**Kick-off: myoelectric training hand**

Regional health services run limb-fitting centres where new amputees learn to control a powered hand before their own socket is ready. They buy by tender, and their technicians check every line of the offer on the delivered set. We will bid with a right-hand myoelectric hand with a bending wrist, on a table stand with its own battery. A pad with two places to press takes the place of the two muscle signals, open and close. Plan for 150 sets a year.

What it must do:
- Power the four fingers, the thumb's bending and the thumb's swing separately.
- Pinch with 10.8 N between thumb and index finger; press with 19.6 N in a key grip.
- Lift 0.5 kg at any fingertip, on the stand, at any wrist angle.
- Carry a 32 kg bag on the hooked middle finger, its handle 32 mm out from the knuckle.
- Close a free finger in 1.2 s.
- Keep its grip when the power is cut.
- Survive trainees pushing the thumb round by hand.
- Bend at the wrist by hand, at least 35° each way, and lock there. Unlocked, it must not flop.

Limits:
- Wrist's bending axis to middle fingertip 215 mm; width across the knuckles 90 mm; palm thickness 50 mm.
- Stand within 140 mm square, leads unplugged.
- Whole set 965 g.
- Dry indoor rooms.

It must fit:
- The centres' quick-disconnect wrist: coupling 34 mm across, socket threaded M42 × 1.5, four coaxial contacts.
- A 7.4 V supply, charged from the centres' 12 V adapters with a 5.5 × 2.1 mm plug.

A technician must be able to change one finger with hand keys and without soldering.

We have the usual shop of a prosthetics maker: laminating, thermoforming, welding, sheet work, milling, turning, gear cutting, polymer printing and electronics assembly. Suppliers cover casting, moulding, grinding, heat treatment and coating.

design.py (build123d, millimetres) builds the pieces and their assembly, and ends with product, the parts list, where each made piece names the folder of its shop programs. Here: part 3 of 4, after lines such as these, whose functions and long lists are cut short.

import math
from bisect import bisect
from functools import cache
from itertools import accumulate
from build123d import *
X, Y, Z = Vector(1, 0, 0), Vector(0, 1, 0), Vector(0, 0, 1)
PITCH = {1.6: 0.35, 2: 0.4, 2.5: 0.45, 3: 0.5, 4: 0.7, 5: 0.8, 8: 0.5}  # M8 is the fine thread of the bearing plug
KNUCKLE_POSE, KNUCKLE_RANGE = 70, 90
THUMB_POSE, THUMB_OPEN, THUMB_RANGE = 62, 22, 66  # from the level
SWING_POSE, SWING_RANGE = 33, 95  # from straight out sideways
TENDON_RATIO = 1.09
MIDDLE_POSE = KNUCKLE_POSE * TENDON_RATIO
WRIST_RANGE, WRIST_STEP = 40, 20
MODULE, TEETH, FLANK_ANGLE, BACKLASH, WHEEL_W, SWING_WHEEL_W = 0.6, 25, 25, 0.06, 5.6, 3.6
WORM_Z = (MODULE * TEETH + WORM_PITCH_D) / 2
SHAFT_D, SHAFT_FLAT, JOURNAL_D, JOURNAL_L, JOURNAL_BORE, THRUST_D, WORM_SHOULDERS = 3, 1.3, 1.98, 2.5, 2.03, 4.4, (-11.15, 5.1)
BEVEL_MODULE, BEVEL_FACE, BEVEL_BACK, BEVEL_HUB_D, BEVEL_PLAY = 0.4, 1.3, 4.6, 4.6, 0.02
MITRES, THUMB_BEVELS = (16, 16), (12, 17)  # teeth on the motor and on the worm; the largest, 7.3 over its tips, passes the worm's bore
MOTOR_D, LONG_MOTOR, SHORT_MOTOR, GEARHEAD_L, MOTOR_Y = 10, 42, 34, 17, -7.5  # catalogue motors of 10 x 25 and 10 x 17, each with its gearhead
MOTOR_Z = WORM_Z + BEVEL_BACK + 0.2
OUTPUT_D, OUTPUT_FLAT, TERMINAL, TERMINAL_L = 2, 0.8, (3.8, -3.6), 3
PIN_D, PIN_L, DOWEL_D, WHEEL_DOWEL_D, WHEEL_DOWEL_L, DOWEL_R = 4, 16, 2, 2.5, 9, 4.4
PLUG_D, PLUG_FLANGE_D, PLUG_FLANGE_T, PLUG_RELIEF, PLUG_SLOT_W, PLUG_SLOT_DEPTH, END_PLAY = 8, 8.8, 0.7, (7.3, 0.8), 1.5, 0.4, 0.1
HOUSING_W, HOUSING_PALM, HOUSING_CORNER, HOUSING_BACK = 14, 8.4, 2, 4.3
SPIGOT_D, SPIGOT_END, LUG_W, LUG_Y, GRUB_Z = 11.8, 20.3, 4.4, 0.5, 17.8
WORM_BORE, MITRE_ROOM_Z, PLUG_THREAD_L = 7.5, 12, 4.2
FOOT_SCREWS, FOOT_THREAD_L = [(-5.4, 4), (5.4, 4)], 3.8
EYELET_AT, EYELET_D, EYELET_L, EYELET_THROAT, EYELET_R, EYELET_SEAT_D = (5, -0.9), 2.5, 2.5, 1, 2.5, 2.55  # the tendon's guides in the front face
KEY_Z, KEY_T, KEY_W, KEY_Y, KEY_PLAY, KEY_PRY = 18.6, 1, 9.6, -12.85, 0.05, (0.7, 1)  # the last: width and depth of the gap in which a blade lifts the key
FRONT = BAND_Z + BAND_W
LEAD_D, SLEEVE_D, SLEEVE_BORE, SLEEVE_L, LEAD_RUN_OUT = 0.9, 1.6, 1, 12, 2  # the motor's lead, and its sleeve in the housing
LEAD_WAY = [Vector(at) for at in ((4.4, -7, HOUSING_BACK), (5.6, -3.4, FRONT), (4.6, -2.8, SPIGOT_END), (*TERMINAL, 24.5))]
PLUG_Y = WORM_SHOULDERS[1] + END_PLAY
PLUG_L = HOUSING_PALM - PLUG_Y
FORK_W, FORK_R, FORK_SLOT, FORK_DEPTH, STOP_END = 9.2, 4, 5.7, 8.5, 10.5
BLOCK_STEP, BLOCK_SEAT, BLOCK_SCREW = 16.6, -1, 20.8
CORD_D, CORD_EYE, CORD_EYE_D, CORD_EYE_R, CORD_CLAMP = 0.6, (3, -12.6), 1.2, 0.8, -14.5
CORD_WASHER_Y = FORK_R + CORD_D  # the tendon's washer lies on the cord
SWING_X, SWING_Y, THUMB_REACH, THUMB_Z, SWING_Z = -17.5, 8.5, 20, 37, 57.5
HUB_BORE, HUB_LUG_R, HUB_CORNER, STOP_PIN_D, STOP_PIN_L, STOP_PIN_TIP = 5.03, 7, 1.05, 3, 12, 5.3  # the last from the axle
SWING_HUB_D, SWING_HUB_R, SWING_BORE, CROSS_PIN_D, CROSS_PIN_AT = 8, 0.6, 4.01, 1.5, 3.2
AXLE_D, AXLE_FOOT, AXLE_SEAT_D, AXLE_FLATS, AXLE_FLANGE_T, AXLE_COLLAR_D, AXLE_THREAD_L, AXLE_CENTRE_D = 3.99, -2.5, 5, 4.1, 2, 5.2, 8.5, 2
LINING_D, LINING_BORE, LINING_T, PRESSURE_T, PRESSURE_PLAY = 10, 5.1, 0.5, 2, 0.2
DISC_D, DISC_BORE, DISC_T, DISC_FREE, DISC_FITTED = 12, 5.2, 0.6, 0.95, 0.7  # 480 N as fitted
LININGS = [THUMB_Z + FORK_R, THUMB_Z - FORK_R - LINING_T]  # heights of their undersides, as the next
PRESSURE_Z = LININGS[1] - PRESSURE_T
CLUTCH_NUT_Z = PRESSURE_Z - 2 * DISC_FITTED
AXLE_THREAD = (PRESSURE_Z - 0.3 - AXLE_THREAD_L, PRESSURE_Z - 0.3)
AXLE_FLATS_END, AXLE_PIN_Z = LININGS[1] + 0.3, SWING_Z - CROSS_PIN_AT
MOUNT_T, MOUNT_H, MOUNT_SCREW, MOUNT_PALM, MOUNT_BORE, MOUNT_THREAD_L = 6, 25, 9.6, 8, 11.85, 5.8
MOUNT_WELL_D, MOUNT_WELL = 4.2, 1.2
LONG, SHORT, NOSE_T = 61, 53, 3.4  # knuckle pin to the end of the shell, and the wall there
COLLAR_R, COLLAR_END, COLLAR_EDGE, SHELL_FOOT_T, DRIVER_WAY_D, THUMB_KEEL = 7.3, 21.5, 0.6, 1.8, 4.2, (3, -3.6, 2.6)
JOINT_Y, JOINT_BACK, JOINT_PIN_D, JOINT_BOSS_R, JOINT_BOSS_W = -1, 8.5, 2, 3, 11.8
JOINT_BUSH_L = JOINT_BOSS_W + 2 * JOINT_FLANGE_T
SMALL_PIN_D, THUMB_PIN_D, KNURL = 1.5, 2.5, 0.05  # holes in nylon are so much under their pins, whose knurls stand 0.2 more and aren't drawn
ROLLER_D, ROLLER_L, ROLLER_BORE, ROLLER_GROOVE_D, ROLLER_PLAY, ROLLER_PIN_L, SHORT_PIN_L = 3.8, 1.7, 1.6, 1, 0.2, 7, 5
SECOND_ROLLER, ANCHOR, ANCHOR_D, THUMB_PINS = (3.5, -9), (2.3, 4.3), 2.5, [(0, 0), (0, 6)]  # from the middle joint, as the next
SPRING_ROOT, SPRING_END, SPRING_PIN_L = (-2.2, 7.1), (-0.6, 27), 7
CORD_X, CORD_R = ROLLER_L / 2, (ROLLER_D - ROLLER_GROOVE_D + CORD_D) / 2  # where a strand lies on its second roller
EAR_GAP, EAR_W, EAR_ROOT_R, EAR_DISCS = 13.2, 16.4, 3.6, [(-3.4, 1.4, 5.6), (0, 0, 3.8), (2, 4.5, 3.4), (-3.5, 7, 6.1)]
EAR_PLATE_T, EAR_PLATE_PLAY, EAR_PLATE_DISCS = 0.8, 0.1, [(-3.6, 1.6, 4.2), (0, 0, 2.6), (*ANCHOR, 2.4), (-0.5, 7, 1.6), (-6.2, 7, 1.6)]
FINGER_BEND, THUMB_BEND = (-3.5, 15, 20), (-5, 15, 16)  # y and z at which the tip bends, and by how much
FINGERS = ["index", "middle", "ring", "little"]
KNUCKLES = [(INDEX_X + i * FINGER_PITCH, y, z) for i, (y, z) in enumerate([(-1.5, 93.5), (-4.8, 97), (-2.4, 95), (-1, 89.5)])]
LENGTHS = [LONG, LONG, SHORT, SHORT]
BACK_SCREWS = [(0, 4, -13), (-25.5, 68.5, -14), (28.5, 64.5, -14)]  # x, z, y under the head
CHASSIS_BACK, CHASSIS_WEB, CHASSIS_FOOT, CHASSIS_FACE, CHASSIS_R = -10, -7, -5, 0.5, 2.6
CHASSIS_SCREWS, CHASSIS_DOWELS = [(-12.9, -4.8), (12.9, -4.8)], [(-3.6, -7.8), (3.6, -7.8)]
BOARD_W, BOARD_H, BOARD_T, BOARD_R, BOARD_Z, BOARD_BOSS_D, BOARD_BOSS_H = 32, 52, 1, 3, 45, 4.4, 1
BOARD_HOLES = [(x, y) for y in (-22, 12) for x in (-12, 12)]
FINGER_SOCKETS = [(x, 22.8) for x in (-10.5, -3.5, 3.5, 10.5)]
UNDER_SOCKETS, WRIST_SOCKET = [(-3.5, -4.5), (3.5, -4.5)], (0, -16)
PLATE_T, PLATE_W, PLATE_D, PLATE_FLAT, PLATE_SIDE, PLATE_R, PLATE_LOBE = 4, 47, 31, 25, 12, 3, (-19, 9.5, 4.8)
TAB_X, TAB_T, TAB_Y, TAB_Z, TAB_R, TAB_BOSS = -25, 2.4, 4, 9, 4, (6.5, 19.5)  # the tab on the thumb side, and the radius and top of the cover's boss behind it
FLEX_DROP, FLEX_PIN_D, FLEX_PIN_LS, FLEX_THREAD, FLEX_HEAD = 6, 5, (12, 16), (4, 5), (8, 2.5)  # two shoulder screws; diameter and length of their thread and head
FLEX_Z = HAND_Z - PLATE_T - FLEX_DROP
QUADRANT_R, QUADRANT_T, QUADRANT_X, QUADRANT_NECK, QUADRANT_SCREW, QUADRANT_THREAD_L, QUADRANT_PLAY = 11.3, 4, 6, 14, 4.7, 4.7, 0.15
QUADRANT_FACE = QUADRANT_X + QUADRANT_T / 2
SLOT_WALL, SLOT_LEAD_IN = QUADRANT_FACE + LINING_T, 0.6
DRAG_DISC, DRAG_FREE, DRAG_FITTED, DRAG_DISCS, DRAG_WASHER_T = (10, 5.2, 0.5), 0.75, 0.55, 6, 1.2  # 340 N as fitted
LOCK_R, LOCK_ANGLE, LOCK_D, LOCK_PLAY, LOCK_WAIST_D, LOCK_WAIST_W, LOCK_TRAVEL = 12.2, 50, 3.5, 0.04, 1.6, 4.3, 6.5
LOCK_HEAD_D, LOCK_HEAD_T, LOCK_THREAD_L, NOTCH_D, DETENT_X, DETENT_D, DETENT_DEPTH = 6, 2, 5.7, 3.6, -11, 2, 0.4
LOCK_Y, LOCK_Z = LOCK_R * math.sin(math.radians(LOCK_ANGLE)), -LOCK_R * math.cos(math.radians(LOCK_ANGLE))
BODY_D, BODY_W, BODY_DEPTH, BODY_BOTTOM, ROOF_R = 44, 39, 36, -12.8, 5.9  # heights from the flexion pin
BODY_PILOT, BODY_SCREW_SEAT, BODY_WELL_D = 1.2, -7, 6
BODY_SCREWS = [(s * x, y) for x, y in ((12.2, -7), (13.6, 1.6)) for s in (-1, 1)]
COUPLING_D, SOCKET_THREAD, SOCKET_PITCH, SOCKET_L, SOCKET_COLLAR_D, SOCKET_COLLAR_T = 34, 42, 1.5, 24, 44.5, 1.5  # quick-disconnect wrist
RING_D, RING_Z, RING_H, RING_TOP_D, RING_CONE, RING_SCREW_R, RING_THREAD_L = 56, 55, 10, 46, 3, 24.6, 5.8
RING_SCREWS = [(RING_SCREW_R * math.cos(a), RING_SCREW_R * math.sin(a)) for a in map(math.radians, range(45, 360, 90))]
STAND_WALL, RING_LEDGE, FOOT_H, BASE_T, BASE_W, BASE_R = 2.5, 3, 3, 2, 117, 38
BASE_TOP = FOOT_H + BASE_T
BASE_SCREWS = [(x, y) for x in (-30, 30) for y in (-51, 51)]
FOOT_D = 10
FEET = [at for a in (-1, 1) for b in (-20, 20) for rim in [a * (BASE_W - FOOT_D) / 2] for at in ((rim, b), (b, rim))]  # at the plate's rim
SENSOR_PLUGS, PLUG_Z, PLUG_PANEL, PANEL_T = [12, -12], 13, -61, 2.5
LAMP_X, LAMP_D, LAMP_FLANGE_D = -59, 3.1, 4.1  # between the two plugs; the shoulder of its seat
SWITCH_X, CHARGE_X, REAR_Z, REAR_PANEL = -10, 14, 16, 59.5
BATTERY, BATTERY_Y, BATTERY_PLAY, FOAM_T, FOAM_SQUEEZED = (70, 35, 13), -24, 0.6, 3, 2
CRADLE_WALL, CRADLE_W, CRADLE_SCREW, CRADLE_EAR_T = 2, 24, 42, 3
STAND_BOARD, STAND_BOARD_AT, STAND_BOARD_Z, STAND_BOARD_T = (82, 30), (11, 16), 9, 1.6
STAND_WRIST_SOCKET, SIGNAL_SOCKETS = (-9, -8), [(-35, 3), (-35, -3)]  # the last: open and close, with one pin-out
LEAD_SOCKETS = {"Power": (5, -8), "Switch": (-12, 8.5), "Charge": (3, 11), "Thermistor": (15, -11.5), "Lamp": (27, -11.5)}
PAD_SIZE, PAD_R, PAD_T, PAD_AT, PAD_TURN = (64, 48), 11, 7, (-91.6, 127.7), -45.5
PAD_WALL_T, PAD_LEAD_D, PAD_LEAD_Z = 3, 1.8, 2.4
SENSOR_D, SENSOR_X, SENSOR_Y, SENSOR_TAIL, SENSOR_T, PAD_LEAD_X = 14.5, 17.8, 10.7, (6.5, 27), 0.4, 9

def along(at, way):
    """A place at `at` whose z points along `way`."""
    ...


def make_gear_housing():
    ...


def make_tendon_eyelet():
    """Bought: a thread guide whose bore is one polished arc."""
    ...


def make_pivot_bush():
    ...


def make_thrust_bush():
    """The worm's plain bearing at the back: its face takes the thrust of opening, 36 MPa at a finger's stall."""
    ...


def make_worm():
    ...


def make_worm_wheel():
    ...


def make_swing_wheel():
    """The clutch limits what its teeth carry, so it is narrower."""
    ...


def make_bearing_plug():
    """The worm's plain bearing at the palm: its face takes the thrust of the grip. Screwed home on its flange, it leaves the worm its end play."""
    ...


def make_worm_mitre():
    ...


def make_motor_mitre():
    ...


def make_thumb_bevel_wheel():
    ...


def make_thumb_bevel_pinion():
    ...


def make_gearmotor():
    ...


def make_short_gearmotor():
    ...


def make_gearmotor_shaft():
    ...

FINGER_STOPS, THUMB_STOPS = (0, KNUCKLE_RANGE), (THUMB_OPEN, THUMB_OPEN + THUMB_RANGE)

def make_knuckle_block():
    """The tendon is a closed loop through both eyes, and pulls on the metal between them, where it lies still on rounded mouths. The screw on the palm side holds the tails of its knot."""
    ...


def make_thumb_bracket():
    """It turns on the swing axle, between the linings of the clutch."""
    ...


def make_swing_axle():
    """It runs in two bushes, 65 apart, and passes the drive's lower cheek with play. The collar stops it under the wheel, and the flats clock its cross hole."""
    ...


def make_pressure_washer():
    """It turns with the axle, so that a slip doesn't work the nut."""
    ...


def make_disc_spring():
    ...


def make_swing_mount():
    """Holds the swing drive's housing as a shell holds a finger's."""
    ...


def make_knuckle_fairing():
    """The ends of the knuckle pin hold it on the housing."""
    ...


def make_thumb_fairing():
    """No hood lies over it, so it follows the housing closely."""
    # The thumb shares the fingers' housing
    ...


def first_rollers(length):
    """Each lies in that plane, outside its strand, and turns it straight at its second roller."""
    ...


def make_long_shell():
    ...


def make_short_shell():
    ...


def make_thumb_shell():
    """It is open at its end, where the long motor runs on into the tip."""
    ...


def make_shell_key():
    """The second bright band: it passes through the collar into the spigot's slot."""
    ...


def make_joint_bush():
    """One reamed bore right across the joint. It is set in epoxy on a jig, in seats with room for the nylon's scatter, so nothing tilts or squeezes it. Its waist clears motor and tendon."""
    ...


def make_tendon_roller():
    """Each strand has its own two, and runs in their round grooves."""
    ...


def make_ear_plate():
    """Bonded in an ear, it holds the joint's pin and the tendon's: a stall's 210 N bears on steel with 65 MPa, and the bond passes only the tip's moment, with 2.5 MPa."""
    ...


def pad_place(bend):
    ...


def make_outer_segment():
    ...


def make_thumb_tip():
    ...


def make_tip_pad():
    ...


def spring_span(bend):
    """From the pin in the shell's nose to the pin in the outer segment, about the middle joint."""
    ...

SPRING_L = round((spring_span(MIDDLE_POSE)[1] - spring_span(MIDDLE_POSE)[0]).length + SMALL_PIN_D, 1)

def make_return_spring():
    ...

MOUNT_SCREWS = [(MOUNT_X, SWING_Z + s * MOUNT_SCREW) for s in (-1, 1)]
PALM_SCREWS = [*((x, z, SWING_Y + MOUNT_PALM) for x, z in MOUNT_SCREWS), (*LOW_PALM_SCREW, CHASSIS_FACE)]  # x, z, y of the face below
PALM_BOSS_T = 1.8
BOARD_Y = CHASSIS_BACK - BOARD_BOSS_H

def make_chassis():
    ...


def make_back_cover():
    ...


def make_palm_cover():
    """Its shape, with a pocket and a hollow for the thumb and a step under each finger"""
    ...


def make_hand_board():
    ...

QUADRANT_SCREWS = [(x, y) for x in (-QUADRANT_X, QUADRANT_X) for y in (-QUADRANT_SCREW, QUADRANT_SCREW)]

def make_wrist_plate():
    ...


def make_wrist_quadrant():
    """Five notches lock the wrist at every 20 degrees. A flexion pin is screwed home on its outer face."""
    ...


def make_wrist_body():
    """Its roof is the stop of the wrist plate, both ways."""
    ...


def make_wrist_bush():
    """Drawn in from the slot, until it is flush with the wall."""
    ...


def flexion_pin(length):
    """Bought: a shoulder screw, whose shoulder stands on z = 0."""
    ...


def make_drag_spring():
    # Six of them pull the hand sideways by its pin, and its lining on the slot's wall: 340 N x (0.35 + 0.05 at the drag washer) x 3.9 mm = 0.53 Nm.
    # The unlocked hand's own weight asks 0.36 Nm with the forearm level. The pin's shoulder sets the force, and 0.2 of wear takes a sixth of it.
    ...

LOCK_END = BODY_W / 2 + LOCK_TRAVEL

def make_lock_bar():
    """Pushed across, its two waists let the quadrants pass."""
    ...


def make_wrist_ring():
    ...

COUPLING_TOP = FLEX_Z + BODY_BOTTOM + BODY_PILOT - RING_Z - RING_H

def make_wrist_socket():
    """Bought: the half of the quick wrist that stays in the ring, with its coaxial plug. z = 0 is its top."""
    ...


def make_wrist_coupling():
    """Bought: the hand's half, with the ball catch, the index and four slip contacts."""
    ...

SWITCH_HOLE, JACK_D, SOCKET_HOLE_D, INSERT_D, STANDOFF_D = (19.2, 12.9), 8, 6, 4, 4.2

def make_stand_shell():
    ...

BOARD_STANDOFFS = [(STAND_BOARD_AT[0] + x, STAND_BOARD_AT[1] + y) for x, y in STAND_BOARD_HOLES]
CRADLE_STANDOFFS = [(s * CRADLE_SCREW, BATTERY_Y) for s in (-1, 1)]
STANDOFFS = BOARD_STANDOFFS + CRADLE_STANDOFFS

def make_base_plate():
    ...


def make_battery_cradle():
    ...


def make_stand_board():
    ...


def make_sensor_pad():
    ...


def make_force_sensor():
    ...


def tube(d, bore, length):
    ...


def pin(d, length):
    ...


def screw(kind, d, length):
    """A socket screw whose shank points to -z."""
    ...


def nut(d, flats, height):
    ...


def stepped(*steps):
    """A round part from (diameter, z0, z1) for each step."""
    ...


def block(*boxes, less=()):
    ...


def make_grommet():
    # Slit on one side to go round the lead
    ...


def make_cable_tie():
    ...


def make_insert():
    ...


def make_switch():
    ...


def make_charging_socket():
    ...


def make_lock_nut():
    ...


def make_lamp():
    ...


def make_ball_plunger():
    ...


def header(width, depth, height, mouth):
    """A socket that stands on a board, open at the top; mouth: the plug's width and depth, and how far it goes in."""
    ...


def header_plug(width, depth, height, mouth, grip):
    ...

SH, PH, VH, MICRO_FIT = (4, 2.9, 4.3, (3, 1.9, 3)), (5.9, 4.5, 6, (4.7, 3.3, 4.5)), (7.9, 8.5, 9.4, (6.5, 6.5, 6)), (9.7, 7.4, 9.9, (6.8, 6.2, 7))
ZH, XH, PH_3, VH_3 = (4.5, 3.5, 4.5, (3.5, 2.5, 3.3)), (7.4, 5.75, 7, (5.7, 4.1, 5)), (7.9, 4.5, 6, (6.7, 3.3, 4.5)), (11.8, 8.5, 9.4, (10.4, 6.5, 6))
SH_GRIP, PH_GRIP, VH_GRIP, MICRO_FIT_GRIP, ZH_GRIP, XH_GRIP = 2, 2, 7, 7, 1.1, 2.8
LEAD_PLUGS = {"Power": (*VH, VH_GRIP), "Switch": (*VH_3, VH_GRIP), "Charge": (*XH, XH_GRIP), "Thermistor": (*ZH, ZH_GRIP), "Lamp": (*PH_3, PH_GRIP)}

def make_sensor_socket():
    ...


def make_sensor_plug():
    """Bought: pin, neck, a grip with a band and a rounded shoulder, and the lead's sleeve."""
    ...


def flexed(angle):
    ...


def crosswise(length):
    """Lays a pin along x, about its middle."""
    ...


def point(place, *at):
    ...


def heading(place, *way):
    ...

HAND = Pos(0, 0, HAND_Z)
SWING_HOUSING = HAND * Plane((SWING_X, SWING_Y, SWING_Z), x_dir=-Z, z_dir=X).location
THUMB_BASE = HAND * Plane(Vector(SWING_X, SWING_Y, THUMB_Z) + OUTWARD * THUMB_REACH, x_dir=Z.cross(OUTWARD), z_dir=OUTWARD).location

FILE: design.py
# Six drives: four fingers, the thumb and its swing. BASES carry the wheels, DRIVES the housings.
POSES = [KNUCKLE_POSE] * 4 + [THUMB_POSE, SWING_POSE]
BASES = [*(HAND * Pos(*at) for at in KNUCKLES), THUMB_BASE, SWING_HOUSING * flexed(-SWING_POSE)]
DRIVES = [base * flexed(angle) for base, angle in zip(BASES, POSES)]
WHEELS = [base * Plane((0, 0, 0), x_dir=-Z, z_dir=X).location for base in BASES]
WORMS = [drive * Pos(0, 0, WORM_Z) * Rot(-90, 0, 0) * Rot(0, 0, TEETH * angle) for drive, angle in zip(DRIVES, POSES)]
MOTORS = [drive * Pos(0, MOTOR_Y, MOTOR_Z) for drive in DRIVES]
BEVELS, MOTOR_LENGTHS = [MITRES] * 4 + [THUMB_BEVELS, MITRES], [LONG_MOTOR] * 2 + [SHORT_MOTOR] * 2 + [LONG_MOTOR, SHORT_MOTOR]
LONG_DRIVES, SHORT_DRIVES = ([i for i, length in enumerate(MOTOR_LENGTHS) if length == size] for size in (LONG_MOTOR, SHORT_MOTOR))
OUTPUTS = [motor * Rot(0, 0, (90 * (pinion - wheel - 2) - wheel * TEETH * angle) / pinion) for motor, angle, (pinion, wheel) in zip(MOTORS, POSES, BEVELS)]  # tooth in gap
AXLE = HAND * Pos(SWING_X, SWING_Y) * Rot(0, 0, -SWING_POSE)
SLEEVES = [drive * along((LEAD_WAY[0] + LEAD_WAY[1]) / 2, LEAD_WAY[1] - LEAD_WAY[0]) * Pos(0, 0, -SLEEVE_L / 2) for drive in DRIVES[:5]]
JOINTS = [drive * Pos(0, JOINT_Y, length - JOINT_BACK) for drive, length in zip(DRIVES, [*LENGTHS, SHORT])]
TIPS = [joint * flexed(MIDDLE_POSE) for joint in JOINTS[:4]] + JOINTS[4:]
PADS = [tip * pad_place(bend) for tip, bend in zip(TIPS, [FINGER_BEND] * 4 + [THUMB_BEND])]
FIRST_ROLLERS = [drive * place for drive, length in zip(DRIVES, LENGTHS) for place in first_rollers(length)]
SECOND_ROLLERS = [joint * Pos(0, *SECOND_ROLLER) for joint in JOINTS[:4]]
DRAG_STACK = BODY_W / 2 + DRAG_WASHER_T  # where the drag springs begin
FLEX = Pos(0, 0, FLEX_Z)
QUICK = Pos(0, 0, RING_Z + RING_H)
BOARD = HAND * Plane((0, BOARD_Y, BOARD_Z), x_dir=X, z_dir=-Y).location
LOW_BOARD = Pos(*STAND_BOARD_AT, STAND_BOARD_Z)
PAD = Pos(*PAD_AT) * Rot(0, 0, PAD_TURN)
MOTOR_SOCKETS = [BOARD * Pos(x, y - SH[2] / 2, BOARD_T + SH[1] / 2) * Rot(-90, 0, 0) for x, y in FINGER_SOCKETS] + [BOARD * Pos(*at) * Rot(180, 0, 0) for at in UNDER_SOCKETS]
WRIST_HEADERS = [BOARD * Pos(*WRIST_SOCKET) * Pos(0, MICRO_FIT[2] / 2, -MICRO_FIT[1] / 2) * Rot(90, 0, 0), LOW_BOARD * Pos(*STAND_WRIST_SOCKET, STAND_BOARD_T)]
LEAD_HEADERS = {lead: LOW_BOARD * Pos(*at, STAND_BOARD_T) for lead, at in LEAD_SOCKETS.items()}
SIGNAL_HEADERS = [LOW_BOARD * Pos(*at, STAND_BOARD_T) for at in SIGNAL_SOCKETS]
LAMP = Plane((LAMP_X + 1, 0, PLUG_Z), x_dir=Y, z_dir=-X).location
SWITCH, CHARGER = (Plane((x, REAR_PANEL, REAR_Z), x_dir=X, z_dir=Y).location for x in (SWITCH_X, CHARGE_X))

if __name__ == "__main__":
    housing, bush, worm, plug, wheel = make_gear_housing(), make_pivot_bush(), make_worm(), make_bearing_plug(), make_worm_wheel()
    worm_mitre, motor_mitre, motor, short_motor, shaft = make_worm_mitre(), make_motor_mitre(), make_gearmotor(), make_short_gearmotor(), make_gearmotor_shaft()
    knuckle, fairing, key, roller, spring = make_knuckle_block(), make_knuckle_fairing(), make_shell_key(), make_tendon_roller(), make_return_spring()
    long_shell, short_shell, segment, tip_pad = make_long_shell(), make_short_shell(), make_outer_segment(), make_tip_pad()
    insert, joint_bush, thrust_bush, disc, tie = make_insert(), make_joint_bush(), make_thrust_bush(), make_disc_spring(), make_cable_tie()
    quadrant, sensor, sensor_socket, sensor_plug = make_wrist_quadrant(), make_force_sensor(), make_sensor_socket(), make_sensor_plug()
    eyelet, ear_plate, wrist_bush, drag_spring = make_tendon_eyelet(), make_ear_plate(), make_wrist_bush(), make_drag_spring()
    pin, screw, tube, nut, stepped, block = map(cache, (pin, screw, tube, nut, stepped, block))
    root, end = spring_span(MIDDLE_POSE)
    assembly = Compound(children=[
        Pos() * make_stand_shell(),  # Stand shell-1
        Pos(0, 0, FOOT_H) * make_base_plate(),  # Base plate-1
        *[Pos(x, y, FOOT_H) * stepped((FOOT_D, -FOOT_H, 0)) for x, y in FEET],  # Foot
        *[along((x, y, BASE_TOP), -Z) * insert for x, y in BASE_SCREWS],  # Insert
        *[along((x, y, FOOT_H), -Z) * screw("button", 3, 6) for x, y in BASE_SCREWS],  # Base screw
        Pos(0, BATTERY_Y, BASE_TOP + FOAM_T / 2) * Box(*BATTERY[:2], FOAM_T),  # Battery pad-1
        Pos(0, BATTERY_Y, BASE_TOP + FOAM_SQUEEZED + BATTERY[2] / 2) * Box(*BATTERY),  # Battery-1
        Pos(0, BATTERY_Y, BASE_TOP) * make_battery_cradle(),  # Battery cradle-1
        *[Pos(x, y, STAND_BOARD_Z + CRADLE_EAR_T) * screw("button", 3, 8) for x, y in CRADLE_STANDOFFS],  # Cradle screw
        LOW_BOARD * make_stand_board(),  # Stand board-1
        *[Pos(x, y, FOOT_H) * tube(STANDOFF_D, 3, STAND_BOARD_Z - FOOT_H) for x, y in STANDOFFS],  # Standoff
        *[Pos(x, y, STAND_BOARD_Z + STAND_BOARD_T) * screw("button", 3, 6) for x, y in BOARD_STANDOFFS],  # Stand board screw
        SWITCH * make_switch(),  # Switch-1
        LAMP * make_lamp(),  # Charging lamp-1
        CHARGER * make_charging_socket(),  # Charging socket-1
        CHARGER * Pos(0, 0, -PANEL_T - 2) * nut(JACK_D, 11, 2),  # Charging nut-1
        *[along((PLUG_PANEL, y, PLUG_Z), -X) * sensor_socket for y in SENSOR_PLUGS],  # Sensor socket
        *[along((PLUG_PANEL + PANEL_T + 1.5, y, PLUG_Z), X) * nut(SOCKET_HOLE_D, 8, 2) for y in SENSOR_PLUGS],  # Socket nut
        *[along((PLUG_PANEL, y, PLUG_Z), -X) * sensor_plug for y in SENSOR_PLUGS],  # Sensor plug
        PAD * make_sensor_pad(),  # Sensor pad-1
        *[PAD * Pos(s * SENSOR_X, SENSOR_Y, PAD_T - SENSOR_T + 0.1) * sensor for s in (-1, 1)],  # Force sensor
        *[PAD * Plane((s * PAD_LEAD_X, PAD_WALL_T - PAD_SIZE[1] / 2, PAD_LEAD_Z), x_dir=X * -s, z_dir=Y).location * tie for s in (-1, 1)],  # Cable tie
        Pos(0, 0, RING_Z) * make_wrist_ring(),  # Wrist ring-1
        *[along((x, y, RING_Z - RING_LEDGE), -Z) * screw("cap", 3, 8) for x, y in RING_SCREWS],  # Ring screw
        QUICK * make_wrist_socket(),  # Wrist socket-1
        QUICK * make_wrist_coupling(),  # Wrist coupling-1
        FLEX * make_wrist_body(),  # Wrist body-1
        *[FLEX * Pos(x, y, BODY_SCREW_SEAT) * screw("cap", 3, 10) for x, y in BODY_SCREWS],  # Wrist screw
        *[FLEX * along((s * SLOT_WALL, 0, 0), X * s) * wrist_bush for s in (-1, 1)],  # Wrist bush
        FLEX * along((-QUADRANT_FACE, 0, 0), -X) * flexion_pin(FLEX_PIN_LS[0]),  # Flexion pin-1
        FLEX * along((QUADRANT_FACE, 0, 0), X) * flexion_pin(FLEX_PIN_LS[1]),  # Drag pin-1
        FLEX * along((BODY_W / 2, 0, 0), X) * tube(*DRAG_DISC[:2], DRAG_WASHER_T),  # Drag washer-1
        *[FLEX * along((DRAG_STACK + (k + k % 2) * DRAG_FITTED, 0, 0), X * (-1) ** k) * drag_spring for k in range(DRAG_DISCS)],  # Drag spring
        FLEX * along((0, LOCK_Y, LOCK_Z), X) * make_lock_bar(),  # Lock bar-1
        FLEX * along((LOCK_END, LOCK_Y, LOCK_Z), X) * tube(5, 2.2, 0.3),  # Lock washer-1
        FLEX * along((LOCK_END + 0.3, LOCK_Y, LOCK_Z), X) * screw("cap", 2, 5),  # Lock screw-1
        FLEX * along((DETENT_X, LOCK_Y + LOCK_D / 2 + 0.08, LOCK_Z), Y) * make_ball_plunger(),  # Ball plunger-1
        *[FLEX * Plane.YZ.offset(s * QUADRANT_X - QUADRANT_T / 2).location * quadrant for s in (-1, 1)],  # Wrist quadrant
        FLEX * along((QUADRANT_FACE, 0, 0), X) * tube(LINING_D, LINING_BORE, LINING_T),  # Drag lining-1
        HAND * make_wrist_plate(),  # Wrist plate-1

        HAND * make_grommet(),  # Grommet-1
        *[HAND * Pos(x, y, -0.05) * screw("sunk", 2.5, 8) for x, y in QUADRANT_SCREWS],  # Quadrant screw
        HAND * make_chassis(),  # Chassis-1
        *[HAND * along((x, y, 0.05 - PLATE_T), -Z) * screw("sunk", 4, 10) for x, y in CHASSIS_SCREWS],  # Chassis screw
        *[HAND * Pos(x, y, -3) * pin(2, 6) for x, y in CHASSIS_DOWELS],  # Chassis dowel
        *[drive * housing for drive in DRIVES],  # Gear housing
        *[drive * along((s * HOUSING_W / 2, 0, 0), X * -s) * bush for drive in DRIVES[:5] for s in (-1, 1)],  # Pivot bush
        DRIVES[5] * along((-HOUSING_W / 2, 0, 0), X) * bush,  # Pivot bush
        HAND * along((SWING_X, SWING_Y, 0), -Z) * bush,  # Pivot bush
        *[place * worm for place in WORMS],  # Worm
        *[drive * along((0, WORM_SHOULDERS[0], WORM_Z), -Y) * thrust_bush for drive in DRIVES],  # Thrust bush
        *[drive * along((0, PLUG_Y, WORM_Z), Y) * plug for drive in DRIVES],  # Bearing plug
        *[place * Pos(0, 0, MOTOR_Y) * worm_mitre for place in WORMS[:4] + WORMS[5:]],  # Worm mitre
        *[place * Pos(0, 0, WORM_Z - MOTOR_Z) * motor_mitre for place in OUTPUTS[:4] + OUTPUTS[5:]],  # Motor mitre
        WORMS[4] * Pos(0, 0, MOTOR_Y) * make_thumb_bevel_wheel(),  # Thumb bevel wheel-1
        OUTPUTS[4] * Pos(0, 0, WORM_Z - MOTOR_Z) * make_thumb_bevel_pinion(),  # Thumb bevel pinion-1
        *[MOTORS[i] * motor for i in LONG_DRIVES],  # Gearmotor
        *[OUTPUTS[i] * shaft for i in LONG_DRIVES],  # Gearmotor shaft
        *[MOTORS[i] * short_motor for i in SHORT_DRIVES],  # Short gearmotor
        *[OUTPUTS[i] * shaft for i in SHORT_DRIVES],  # Short gearmotor shaft
        *[drive * Pos(s * EYELET_AT[0], EYELET_AT[1], FRONT - EYELET_L) * eyelet for drive in DRIVES[:4] for s in (-1, 1)],  # Tendon eyelet
        *[place * tube(SLEEVE_D, SLEEVE_BORE, SLEEVE_L) for place in SLEEVES],  # Lead sleeve
        *[drive * along((0, LUG_Y, GRUB_Z), Y) * screw("set", 2, 3) for drive in DRIVES],  # Set screw
        *[place * wheel for place in WHEELS[:5]],  # Worm wheel
        WHEELS[5] * make_swing_wheel(),  # Swing wheel-1
        *[base * knuckle for base in BASES[:4]],  # Knuckle block
        *[base * along((0, FORK_R, -BLOCK_SCREW), Y) * screw("cap", 3, 10) for base in BASES[:4]],  # Block screw
        *[base * along((0, CORD_WASHER_Y, CORD_CLAMP), Y) * tube(6, 2.7, 0.5) for base in BASES[:4]],  # Tendon washer
        *[base * along((0, CORD_WASHER_Y + 0.5, CORD_CLAMP), Y) * screw("button", 2.5, 6) for base in BASES[:4]],  # Tendon screw
        *[base * crosswise(PIN_L) * pin(PIN_D, PIN_L) for base in BASES[:5]],  # Knuckle pin
        *[base * Pos(0, 0, -DOWEL_R) * crosswise(WHEEL_DOWEL_L) * pin(WHEEL_DOWEL_D, WHEEL_DOWEL_L) for base in BASES[:5]],  # Wheel dowel
        THUMB_BASE * make_thumb_bracket(),  # Thumb bracket-1
        AXLE * make_swing_axle(),  # Swing axle-1
        *[AXLE * Pos(0, 0, z) * tube(LINING_D, LINING_BORE, LINING_T) for z in LININGS],  # Clutch lining
        AXLE * Pos(0, 0, PRESSURE_Z) * make_pressure_washer(),  # Pressure washer-1
        *[AXLE * along((0, 0, PRESSURE_Z - DISC_FITTED), way) * disc for way in (Z, -Z)],  # Disc spring
        AXLE * along((0, 0, CLUTCH_NUT_Z), -Z) * make_lock_nut(),  # Clutch nut-1
        HAND * along((SWING_X, SWING_Y - STOP_PIN_TIP, THUMB_Z), -Y) * pin(STOP_PIN_D, STOP_PIN_L),  # Stop pin-1
        AXLE * along((0, -SWING_HUB_D / 2, AXLE_PIN_Z), Y) * pin(CROSS_PIN_D, SWING_HUB_D),  # Cross pin-1
        SWING_HOUSING * Pos(0, 0, FRONT) * make_swing_mount(),  # Swing mount-1
        *[SWING_HOUSING * Pos(x, y, FRONT + MOUNT_T - MOUNT_WELL) * screw("cap", 2, 8) for x, y in FOOT_SCREWS],  # Drive screw
        *[HAND * along((x, CHASSIS_BACK + 0.05, z), -Y) * screw("sunk", 3, 8) for x, z in MOUNT_SCREWS],  # Mount screw
        *[drive * fairing for drive in DRIVES[:4]],  # Knuckle fairing
        DRIVES[4] * make_thumb_fairing(),  # Thumb fairing-1
        *[drive * long_shell for drive in DRIVES[:2]],  # Long shell
        *[drive * short_shell for drive in DRIVES[2:4]],  # Short shell
        DRIVES[4] * make_thumb_shell(),  # Thumb shell-1
        *[drive * Pos(0, 0, KEY_Z) * key for drive in DRIVES[:5]],  # Shell key
        *[drive * Pos(x, y, FRONT + SHELL_FOOT_T) * screw("cap", 2, 5) for drive in DRIVES[:5] for x, y in FOOT_SCREWS],  # Shell screw
        *[place * Pos(0, 0, -ROLLER_L / 2) * roller for place in FIRST_ROLLERS],  # Tendon roller
        *[place * Pos(s * CORD_X, 0, 0) * crosswise(ROLLER_L) * roller for place in SECOND_ROLLERS for s in (-1, 1)],  # Tendon roller
        *[place * Pos(0, 0, -SHORT_PIN_L / 2) * pin(SMALL_PIN_D, SHORT_PIN_L) for place in FIRST_ROLLERS],  # Short roller pin
        *[place * crosswise(ROLLER_PIN_L) * pin(SMALL_PIN_D, ROLLER_PIN_L) for place in SECOND_ROLLERS],  # Roller pin
        *[joint * crosswise(JOINT_BUSH_L) * joint_bush for joint in JOINTS[:4]],  # Joint bush
        *[tip * segment for tip in TIPS[:4]],  # Outer segment
        *[tip * Plane.YZ.offset(x).location * ear_plate for tip in TIPS[:4] for x in (-EAR_GAP / 2 - EAR_PLATE_T, EAR_GAP / 2)],  # Ear plate
        TIPS[4] * make_thumb_tip(),  # Thumb tip-1
        *[joint * crosswise(PIN_L) * pin(JOINT_PIN_D, PIN_L) for joint in JOINTS[:4]],  # Joint pin
        *[tip * Pos(0, *ANCHOR) * crosswise(PIN_L) * pin(ANCHOR_D, PIN_L) for tip in TIPS[:4]],  # Anchor pin
        *[TIPS[4] * Pos(0, *at) * crosswise(PIN_L) * pin(THUMB_PIN_D, PIN_L) for at in THUMB_PINS],  # Thumb pin
        *[place * crosswise(SPRING_PIN_L) * pin(SMALL_PIN_D, SPRING_PIN_L) for joint, tip in zip(JOINTS, TIPS[:4]) for place in (joint * Pos(0, *SPRING_ROOT), tip * Pos(0, *SPRING_END))],  # Spring pin
        *[joint * along((root + end) / 2, end - root) * Pos(0, 0, -SPRING_L / 2) * spring for joint in JOINTS[:4]],  # Return spring
        PADS[0] * tip_pad,  # Index pad-1
        *[place * tip_pad for place in PADS[1:]],  # Tip pad
        BOARD * make_hand_board(),  # Hand board-1
        *[BOARD * Pos(x, y, BOARD_T) * screw("cap", 2, 5) for x, y in BOARD_HOLES],  # Board screw
        *[place * header(*SH) for place in MOTOR_SOCKETS],  # Motor socket
        *[place * header_plug(*SH, SH_GRIP) for place in MOTOR_SOCKETS],  # Motor plug
        *[place * header(*MICRO_FIT) for place in WRIST_HEADERS],  # Wrist header
        *[place * header_plug(*MICRO_FIT, MICRO_FIT_GRIP) for place in WRIST_HEADERS],  # Wrist plug
        LEAD_HEADERS["Power"] * header(*VH),  # Power header-1
        LEAD_HEADERS["Power"] * header_plug(*LEAD_PLUGS["Power"]),  # Power plug-1
        LEAD_HEADERS["Switch"] * header(*VH_3),  # Switch header-1
        LEAD_HEADERS["Switch"] * header_plug(*LEAD_PLUGS["Switch"]),  # Switch plug-1
        LEAD_HEADERS["Charge"] * header(*XH),  # Charge header-1
        LEAD_HEADERS["Charge"] * header_plug(*LEAD_PLUGS["Charge"]),  # Charge plug-1
        LEAD_HEADERS["Thermistor"] * header(*ZH),  # Thermistor header-1
        LEAD_HEADERS["Thermistor"] * header_plug(*LEAD_PLUGS["Thermistor"]),  # Thermistor plug-1
        LEAD_HEADERS["Lamp"] * header(*PH_3),  # Lamp header-1
        LEAD_HEADERS["Lamp"] * header_plug(*LEAD_PLUGS["Lamp"]),  # Lamp plug-1
        *[place * header(*PH) for place in SIGNAL_HEADERS],  # Signal header
        *[place * header_plug(*PH, PH_GRIP) for place in SIGNAL_HEADERS],  # Signal plug
        HAND * make_back_cover(),  # Back cover-1
        *[HAND * along((x, y, z), -Y) * screw("button", 3, 8) for x, z, y in BACK_SCREWS],  # Cover screw
        HAND * make_palm_cover(),  # Palm cover-1
        *[HAND * along((x, y + PALM_BOSS_T, z), Y) * screw("button", 3, 6) for x, z, y in PALM_SCREWS],  # Palm screw
        HAND * along((TAB_X, TAB_Y, TAB_Z), -X) * screw("button", 3, 5),  # Tab screw-1
    ])

    def copies(name, *numbers):
        return [f"{name}-{n}" for n in numbers]

    def pair(name, i):
        return copies(name, 2 * i + 1, 2 * i + 2)

    def made(name, material, finish, **more):
        return {name: {"folder": name.lower().replace(" ", "_"), "material": material, "finish": finish, **more}}

    def bought(name, what, **more):
        return {name: {"bought": what, **more}}

    def thread(male, d, pitch, a, b):
        return {"male": male, "d": d, "pitch": pitch, "from": list(a), "to": list(b)}

    ALLOY, GEAR_STEEL, NYLON, BLACK, ANODISED = "aluminium 7075-T6", "case-hardening steel 16MnCr5", "PA12", "#1d1b1b plastic", "#141416 anodised"
    GEARMOTOR = "coreless DC motor 10 x 25, 4.5 V 1.5 W, 4.7 ohm, 3.3 mNm/A, with 64:1 planetary gearbox"
    SHORT_GEARMOTOR = "coreless DC motor 10 x 17, 4.5 V 1 W, 9.7 ohm, 3.3 mNm/A, with 64:1 planetary gearbox"
    WRIST = "quick-disconnect wrist with ball catch, index detent and 4-way coaxial slip ring"
    pieces = {
        **made("Stand shell", NYLON, "#d2b800 paint"), **made("Base plate", ALLOY, "aluminium"), **made("Battery cradle", NYLON, BLACK),
        **made("Stand board", "FR4", "green plastic"), **made("Hand board", "FR4", "green plastic"), **made("Sensor pad", NYLON, "#26232a plastic"),
        **made("Wrist ring", ALLOY, "aluminium", threads=[thread(False, SOCKET_THREAD, SOCKET_PITCH, (0, 0, 0), (0, 0, RING_H - SOCKET_COLLAR_T))]),
        **made("Wrist body", ALLOY, ANODISED), **made("Lock bar", "stainless steel 420", "stainless steel"),
        **made("Wrist quadrant", "alloy steel 42CrMo4", "blackened steel"), **made("Wrist plate", ALLOY, "aluminium"), **made("Chassis", ALLOY, ANODISED),
        **made("Gear housing", ALLOY, "aluminium", threads=[thread(False, PLUG_D, PITCH[8], (0, HOUSING_PALM, WORM_Z), (0, HOUSING_PALM - PLUG_THREAD_L, WORM_Z))]),
        **made("Bearing plug", "phosphor bronze", "bronze", threads=[thread(True, PLUG_D, PITCH[8], (0, 0, 0), (0, 0, PLUG_L - PLUG_RELIEF[1]))]),
        **made("Thrust bush", "phosphor bronze", "bronze"), **made("Pressure washer", "stainless steel 304", "stainless steel"),
        **made("Pivot bush", "phosphor bronze", "bronze"), **made("Wrist bush", "phosphor bronze", "bronze"), **made("Worm", GEAR_STEEL, "blackened steel"), **made("Worm wheel", GEAR_STEEL, "blackened steel"),
        **made("Swing wheel", GEAR_STEEL, "blackened steel"), **made("Knuckle block", ALLOY, ANODISED), **made("Thumb bracket", ALLOY, ANODISED),
        **made("Swing axle", "stainless steel 420", "stainless steel", threads=[thread(True, AXLE_SEAT_D, PITCH[AXLE_SEAT_D], *((0, 0, z) for z in AXLE_THREAD))]),
        **made("Swing mount", ALLOY, "aluminium"), **made("Knuckle fairing", NYLON, BLACK),
        **made("Thumb fairing", NYLON, BLACK), **made("Long shell", NYLON, BLACK), **made("Short shell", NYLON, BLACK), **made("Thumb shell", NYLON, BLACK),
        **made("Shell key", "stainless steel 304", "stainless steel"), **made("Tendon roller", "stainless steel 303", "stainless steel"),
        **made("Outer segment", NYLON, BLACK), **made("Thumb tip", NYLON, BLACK), **made("Return spring", "stainless steel 304", "stainless steel"),
        **made("Joint bush", "phosphor bronze", "bronze"), **made("Tip pad", "rubber CR", "#232122 rubber"), **made("Index pad", "rubber CR", "#d8d0b0 rubber", folder="tip_pad"),
        **made("Ear plate", "stainless steel 304", "stainless steel"), **made("Back cover", NYLON, BLACK), **made("Palm cover", NYLON, BLACK),
        **bought("Gearmotor", GEARMOTOR, finish="steel", grams=16), **bought("Gearmotor shaft", GEARMOTOR, finish="steel", grams=0.16),
        **bought("Short gearmotor", SHORT_GEARMOTOR, finish="steel", grams=13.5), **bought("Short gearmotor shaft", SHORT_GEARMOTOR, finish="steel", grams=0.16),
        **{name: {"bought": f"bevel gear, hardened steel, module {BEVEL_MODULE}, {teeth} teeth, D bore {d}", "finish": "steel", "material": "alloy steel 42CrMo4"}
           for name, teeth, d in (("Worm mitre", MITRES[1], SHAFT_D), ("Motor mitre", MITRES[0], OUTPUT_D),
                                  ("Thumb bevel wheel", THUMB_BEVELS[1], SHAFT_D), ("Thumb bevel pinion", THUMB_BEVELS[0], OUTPUT_D))},
        **{name: {"bought": f"fibre friction washer {LINING_BORE} x {LINING_D} x {LINING_T}", "finish": "#6a3a28 plastic", "material": "phenolic laminate"} for name in ("Clutch lining", "Drag lining")},
        **bought("Drag spring", "disc spring DIN 2093 {} x {} x {}, {} high when free".format(*DRAG_DISC, DRAG_FREE), finish="blackened steel", material="spring steel"),
        **bought("Drag washer", f"steel thrust washer faced with PTFE, {DRAG_DISC[1]} x {DRAG_DISC[0]} x {DRAG_WASHER_T}", finish="blackened steel", material="mild steel S235"),
        **{name: {"bought": f"low-head socket shoulder screw 12.9, ground shoulder {FLEX_PIN_D} x {length}, M{FLEX_THREAD[0]}", "finish": "blackened steel", "material": "alloy steel 42CrMo4",
                  "threads": [thread(True, FLEX_THREAD[0], PITCH[FLEX_THREAD[0]], (0, 0, 0), (0, 0, -FLEX_THREAD[1]))]} for name, length in zip(("Flexion pin", "Drag pin"), FLEX_PIN_LS)},
        **bought("Tendon eyelet", f"polished alumina thread guide eyelet {EYELET_D} x {EYELET_L}, throat {EYELET_THROAT}", finish="white plastic", material="ceramic", grams=0.04),
        **bought("Disc spring", f"disc spring DIN 2093 {DISC_D} x {DISC_BORE} x {DISC_T}, {DISC_FREE} high when free", finish="blackened steel", material="spring steel"),
        **bought("Wrist socket", WRIST, finish=ANODISED, grams=45, threads=[thread(True, SOCKET_THREAD, SOCKET_PITCH, (0, 0, -SOCKET_COLLAR_T), (0, 0, -RING_H - 2))]),
        **bought("Wrist coupling", WRIST, finish="steel", grams=70, threads=[thread(False, 3, PITCH[3], (x, y, COUPLING_TOP), (x, y, COUPLING_TOP - 7)) for x, y in BODY_SCREWS]),
        **bought("Ball plunger", "spring ball plunger M3 x 7", finish="steel", grams=0.3, threads=[thread(True, 3, PITCH[3], (0, 0, 0), (0, 0, 6.6))]),
        **bought("Battery", "lithium-polymer battery pack 7.4 V 1300 mAh with protection circuit, cell balancer and thermistor", finish="#2850a0 plastic", grams=70),
        **bought("Switch", "SWITCH rocker"), **bought("Charging socket", "JACK 5.5x2.1"), **bought("Charging lamp", "LED 3", finish="#5a2a20 plastic"),
        **bought("Charging nut", "panel nut M8 x 1", finish="steel", grams=0.7, threads=[thread(False, JACK_D, 1, (0, 0, 0), (0, 0, 2))]),
        **bought("Sensor socket", "panel jack socket 3.5 mm", finish="black plastic", grams=2, threads=[thread(True, SOCKET_HOLE_D, 0.5, (0, 0, 0), (0, 0, -8))]),
        **bought("Socket nut", "panel nut M6 x 0.5", finish="steel", grams=0.4, threads=[thread(False, SOCKET_HOLE_D, 0.5, (0, 0, 0), (0, 0, 2))]),
        **bought("Sensor plug", "jack plug 3.5 mm", finish="black plastic", grams=4),
        **bought("Force sensor", "force-sensing resistor, round, with solder tabs", finish="#9a8a72 plastic", grams=0.3),
        **{name: {"bought": what, "finish": finish, "material": "PA6", "grams": grams} for names, what, finish, grams in (
            (("Motor socket", "Motor plug"), "keyed connector JST SH, 2 poles, 1 A", "white plastic", 0.05),
            (("Wrist header", "Wrist plug"), "keyed connector Molex Micro-Fit, 4 poles, 8 A", "black plastic", 0.8),
            (("Power header", "Power plug"), "keyed connector JST VH, 2 poles, 10 A", "white plastic", 0.6),
            (("Switch header", "Switch plug"), "keyed connector JST VH, 3 ways with 2 poles, 10 A", "white plastic", 0.8),
            (("Charge header", "Charge plug"), "keyed connector JST XH, 2 poles, 3 A", "white plastic", 0.25),
            (("Thermistor header", "Thermistor plug"), "keyed connector JST ZH, 2 poles, 1 A", "white plastic", 0.07),
            (("Lamp header", "Lamp plug"), "keyed connector JST PH, 3 poles, 2 A", "white plastic", 0.2),
            (("Signal header", "Signal plug"), "keyed connector JST PH, 2 poles, 2 A", "white plastic", 0.15)) for name in names},
        **{name: {"bought": f"hardened dowel pin, knurled at one end, {size}", "finish": "stainless steel", "material": "stainless steel 420"}
           for name, size in (("Roller pin", "1.5 x 7"), ("Short roller pin", "1.5 x 5"), ("Thumb pin", "2.5 x 16"), ("Spring pin", "1.5 x 7"))},
        **{name: {"bought": f"hardened dowel pin ISO 8734, {size}", "finish": "stainless steel", "material": "stainless steel 420"}
           for name, size in (("Knuckle pin", "4 x 16"), ("Joint pin", "2 x 16"), ("Anchor pin", "2.5 x 16"), ("Wheel dowel", "2.5 x 9"))},
        **bought("Grommet", "split rubber grommet for a 5.5 hole in 4 mm", finish="black rubber", material="rubber"),
        **bought("Battery pad", "self-adhesive soft foam pad, 3 mm", finish="black rubber", material="foam"),
        **bought("Lead sleeve", "silicone sleeving 1 x 1.6, 12 long", finish="black rubber", material="silicone"),
        **bought("Cable tie", "cable tie 1.8 mm", finish="black plastic", material="PA6", grams=0.05),
        **bought("Cross pin", "spring pin ISO8752 1.5x8", finish="steel", material="spring steel"),
        **{name: {"bought": what} for name, what in {
            "Foot": "FOOT 10x3", "Insert": "INSERT M3x4", "Base screw": "ISO7380 M3x6", "Cradle screw": "ISO7380 M3x8", "Stand board screw": "ISO7380 M3x6", "Standoff": "STANDOFF M3x6",
            "Ring screw": "ISO4762 M3x8", "Wrist screw": "ISO4762 M3x10", "Lock washer": "ISO7089 M2", "Lock screw": "ISO4762 M2x5",
            "Quadrant screw": "ISO10642 M2.5x8", "Chassis screw": "ISO10642 M4x10", "Chassis dowel": "ISO2338 2x6", "Set screw": "ISO4026 M2x3",
            "Block screw": "ISO4762 M3x10", "Clutch nut": "ISO7040 M5", "Stop pin": "ISO2338 3x12",  # the block screws are of class 12.9
            "Tendon washer": "ISO7089 M2.5", "Tendon screw": "ISO7380 M2.5x6",
            "Drive screw": "ISO4762 M2x8", "Mount screw": "ISO10642 M3x8", "Board screw": "ISO4762 M2x5", "Palm screw": "ISO7380 M3x6"}.items()},
        **bought("Shell screw", "ISO4762 M2x5", finish="stainless steel"), **bought("Cover screw", "ISO7380 M3x8", finish="stainless steel"),
        **bought("Tab screw", "ISO7380 M3x5", finish="stainless steel"),
    }

    DIGITS = [*FINGERS, "thumb", "thumb swing"]
    CARRIERS = [*FINGERS, "thumb", "palm"]  # the body that each drive's housing belongs to
    SHELLS = [*copies("Long shell", 1, 2), *copies("Short shell", 1, 2), "Thumb shell-1"]
    FAIRINGS = [*copies("Knuckle fairing", 1, 2, 3, 4), "Thumb fairing-1"]
    FORKS = [*copies("Knuckle block", 1, 2, 3, 4), "Thumb bracket-1"]
    GEARS = [*copies("Worm wheel", 1, 2, 3, 4, 5), "Swing wheel-1"]
    SEGMENTS = [*copies("Outer segment", 1, 2, 3, 4), "Thumb tip-1"]
    TIP_PADS = ["Index pad-1", *copies("Tip pad", 1, 2, 3, 4)]
    FOUR, FIVE, SIX, EIGHT = (range(1, n + 1) for n in (4, 5, 6, 8))
    GEARMOTORS = {i: (f"{name}-{n}", f"{name} shaft-{n}") for name, sized in (("Gearmotor", LONG_DRIVES), ("Short gearmotor", SHORT_DRIVES)) for n, i in enumerate(sized, 1)}
    BEVEL_PAIRS = [(f"Motor mitre-{n}", f"Worm mitre-{n}") for n in FIVE]
    BEVEL_PAIRS.insert(4, ("Thumb bevel pinion-1", "Thumb bevel wheel-1"))
    CLUTCH = [*pair("Clutch lining", 0), "Pressure washer-1", *pair("Disc spring", 0), "Clutch nut-1"]
    DRAG = [*copies("Drag spring", *range(DRAG_DISCS, 0, -1)), "Drag washer-1"]  # from the head of their pin
    STAND_HEADERS, STAND_PLUGS = ([f"Wrist {half}-2", *(f"{lead} {half}-1" for lead in LEAD_SOCKETS), *pair(f"Signal {half}", 0)] for half in ("header", "plug"))

    bodies = {
        "stand": ["Stand shell-1"],
        "wrist": ["Wrist coupling-1", "Wrist body-1", "Ball plunger-1", *copies("Wrist screw", *FOUR), *pair("Wrist bush", 0)],
        "lock": ["Lock bar-1", "Lock washer-1", "Lock screw-1"],
        "palm": ["Wrist plate-1", "Grommet-1", "Chassis-1", "Swing mount-1", "Pivot bush-12", "Stop pin-1", "Tab screw-1", "Hand board-1", "Back cover-1", "Palm cover-1", "Wrist header-1", "Wrist plug-1",
                 "Flexion pin-1", "Drag pin-1", "Drag lining-1", *DRAG, *(c for name in ("Wrist quadrant", "Chassis screw", "Chassis dowel", "Drive screw", "Mount screw") for c in pair(name, 0)),
                 *(c for name in ("Quadrant screw", "Block screw", "Tendon washer", "Tendon screw", "Board screw") for c in copies(name, *FOUR)),
                 *copies("Cover screw", 1, 2, 3), *copies("Palm screw", 1, 2, 3), *copies("Motor socket", *SIX), *copies("Motor plug", *SIX)],
        "swing axle": ["Swing axle-1", "Swing wheel-1", "Cross pin-1", *CLUTCH],
        "thumb base": [],
    }
    joins = [
        *([c, "Base plate-1", "glue"] for c in [*copies("Foot", *EIGHT), "Battery pad-1"]), *([c, "Base plate-1", "press"] for c in copies("Standoff", *SIX)),
        *([c, "Stand shell-1", "press"] for c in copies("Insert", *FOUR)),  # melted in
        *([f"Sensor plug-{n}", f"Sensor socket-{n}", "press"] for n in (1, 2)),  # the socket's contact spring holds the plug's tip
        ["Switch-1", "Stand shell-1", "snap"], ["Charging lamp-1", "Stand shell-1", "glue"],
        *([c, "Sensor pad-1", "glue"] for c in pair("Force sensor", 0)), *([c, "Wrist body-1", "press"] for c in pair("Wrist bush", 0)), ["Drag lining-1", "Wrist quadrant-2", "glue"],
        *([c, "Wrist plate-1", "press"] for c in [*pair("Chassis dowel", 0), "Pivot bush-12"]), ["Stop pin-1", "Chassis-1", "press"],
        ["Cross pin-1", "Swing wheel-1", "press"], ["Cross pin-1", "Swing axle-1", "press"],
        # Thread locker, which a key breaks; the hand's other screws have it too, unlisted
        ["Lock screw-1", "Lock bar-1", "glue"], ["Ball plunger-1", "Wrist body-1", "glue"], ["Wrist socket-1", "Wrist ring-1", "glue"],
        *([c, "Hand board-1", "solder"] for c in [*copies("Motor socket", *SIX), "Wrist header-1"]),
        *([c, "Stand board-1", "solder"] for c in STAND_HEADERS),
    ]
    joints = [
        # The quick wrist turns from notch to notch, and also lets the hand come off
        {"name": "wrist turn", "type": "hinge", "on": "stand", "moves": "wrist", "at": point(QUICK, 0, 0, -10), "axis": (0, 0, 1), "holds_by": ["Wrist socket-1", "Wrist coupling-1"]},
        {"name": "wrist lock", "type": "slide", "on": "wrist", "moves": "lock", "at": point(FLEX, 0, LOCK_Y, LOCK_Z), "axis": (-1, 0, 0), "range": [0, LOCK_TRAVEL],
         "holds_by": ["Ball plunger-1", "Lock bar-1"]},
        {"name": "wrist flexion", "type": "hinge", "on": "wrist", "moves": "palm", "at": point(FLEX, 0, 0, 0), "axis": (-1, 0, 0), "range": [-WRIST_RANGE, WRIST_RANGE],
         "after": {"wrist lock": LOCK_TRAVEL}, "holds_by": ["Lock bar-1", "Wrist quadrant-1"]},
    ]
    stops = [{"joint": "wrist lock", "at": 0, "between": ["Lock bar-1", "Wrist body-1"]}, {"joint": "wrist lock", "at": LOCK_TRAVEL, "between": ["Lock washer-1", "Wrist body-1"]},
             *({"joint": "wrist flexion", "at": s * WRIST_RANGE, "between": ["Wrist plate-1", "Wrist body-1"]} for s in (-1, 1))]
    couples, drives, springs, units = [], [], [], []

    def hinge(name, on, moves, place, way, *limits):
        joints.append({"name": name, "type": "hinge", "on": on, "moves": moves, "at": point(place, 0, 0, 0), "axis": heading(place, *way), **({"range": list(limits)} if limits else {})})

    def put(names, place=Pos(), way=(0, 0, 1), travel=30):
        return {"put": [names] if isinstance(names, str) else list(names), "from": heading(place, *way), "travel": travel}

    def group(name, first, *steps):
        return {"group": name, "steps": [{"put": [first] if isinstance(first, str) else first}, *steps]}

    SIDE, OTHER_SIDE, PALMWARD, BACKWARD, UP, DOWN = (1, 0, 0), (-1, 0, 0), (0, 1, 0), (0, -1, 0), (0, 0, 1), (0, 0, -1)
    hinge("thumb swing", "palm", "swing axle", SWING_HOUSING, SIDE, -SWING_POSE, SWING_RANGE - SWING_POSE)
    # The clutch slips at 2 x 0.35 x 480 N x 3.8 mm = 1.3 Nm: over the drive's stall, and within a hand's push. The next run to a stop finds the thumb again.
    hinge("thumb clutch", "swing axle", "thumb base", SWING_HOUSING, SIDE, -SWING_POSE, SWING_RANGE - SWING_POSE)
    joints[-1].update(holds_by=["Clutch lining-1", "Thumb bracket-1"], after={"thumb": THUMB_OPEN - THUMB_POSE})
    stops += [{"joint": name, "at": end - SWING_POSE, "between": ["Thumb bracket-1", "Stop pin-1"]} for name in ("thumb swing", "thumb clutch") for end in (0, SWING_RANGE)]
    stops += [{"joint": digit, "at": end - angle, "between": [f"Gear housing-{n}", holder]}
              for n, digit, holder, angle, ends in zip(FIVE, DIGITS, FORKS, POSES, [FINGER_STOPS] * 4 + [THUMB_STOPS]) for end in ends]
    hinge("thumb", "thumb base", "thumb", DRIVES[4], OTHER_SIDE, THUMB_OPEN - THUMB_POSE, THUMB_OPEN + THUMB_RANGE - THUMB_POSE)
    joints[-1]["after"] = {"index": -KNUCKLE_POSE}  # only past an open index finger does it reach its stop; on a bent one it makes the key grip
    for finger, drive, joint in zip(FINGERS, DRIVES, JOINTS):
        hinge(finger, "palm", finger, drive, OTHER_SIDE, -KNUCKLE_POSE, KNUCKLE_RANGE - KNUCKLE_POSE)
        hinge(f"{finger} tip", finger, f"{finger} tip", joint, OTHER_SIDE, -MIDDLE_POSE, KNUCKLE_RANGE * TENDON_RATIO - MIDDLE_POSE)

    # The long motor is rated 1.5 mNm and is stopped at 0.92 A, 3 mNm; the short one is rated 0.9 mNm and is stopped at 0.5 A, 1.65 mNm.
    RATINGS = [(0.48, 0.97, 85)] * 2 + [(0.29, 0.53, 85)] * 2 + [(0.68, 1.38, 60), (0.29, 0.53, 85)]  # Nm rated, Nm at the stop level, degrees a second

    for i, (digit, carrier, drive) in enumerate(zip(DIGITS, CARRIERS, DRIVES)):
        case, worm_, cap, grub, thrust = (f"{name}-{i + 1}" for name in ("Gear housing", "Worm", "Bearing plug", "Set screw", "Thrust bush"))
        (stator, output), (driver, driven), (rated, peak, speed) = GEARMOTORS[i], BEVEL_PAIRS[i], RATINGS[i]
        bushes = pair("Pivot bush", i)[:1 if digit == "thumb swing" else 2]
        bodies.setdefault(carrier, []).extend([case, cap, stator, grub, *bushes, thrust])
        bodies.update({f"{digit} worm": [worm_, driven], f"{digit} gearhead": [output, driver]})
        joins += [*([c, case, "press"] for c in [*bushes, thrust]),
                  [driven, worm_, "glue"], [driver, output, "glue"],  # the flats drive, and retaining compound keeps the gears on
                  [cap, case, "glue"], [grub, case, "glue"]]  # thread locker
        next(joint for joint in joints if joint["name"] == digit)["holds_by"] = [worm_, GEARS[i]]
        hinge(f"{digit} worm", carrier, f"{digit} worm", WORMS[i], UP)
        hinge(f"{digit} gearhead", carrier, f"{digit} gearhead", MOTORS[i], UP)
        couples += [{"follows": f"{digit} worm", "drive": digit, "ratio": TEETH, "between": [worm_, GEARS[i]]},
                    {"follows": f"{digit} gearhead", "drive": f"{digit} worm", "ratio": -BEVELS[i][1] / BEVELS[i][0], "between": [driver, driven]}]
        drives.append({"joint": digit, "by": [stator, output], "rated": rated, "peak": peak, "speed": speed})
        units.append([  # gears and bushes are packed with grease
            group(f"{digit} worm shaft", worm_, put(driven, drive, BACKWARD, 15)),
            group(f"{digit} motor", [stator, output], put(driver, drive, DOWN, 6)),
            group(f"{digit} drive", case, *(put(c, drive, way, 6) for c, way in zip(bushes, (OTHER_SIDE, SIDE))), put(thrust, drive, PALMWARD),
                  put(f"@{digit} worm shaft", drive, PALMWARD), put(cap, drive, PALMWARD, 6), put(f"@{digit} motor", drive, UP, 15), put(grub, drive, PALMWARD, 12))])
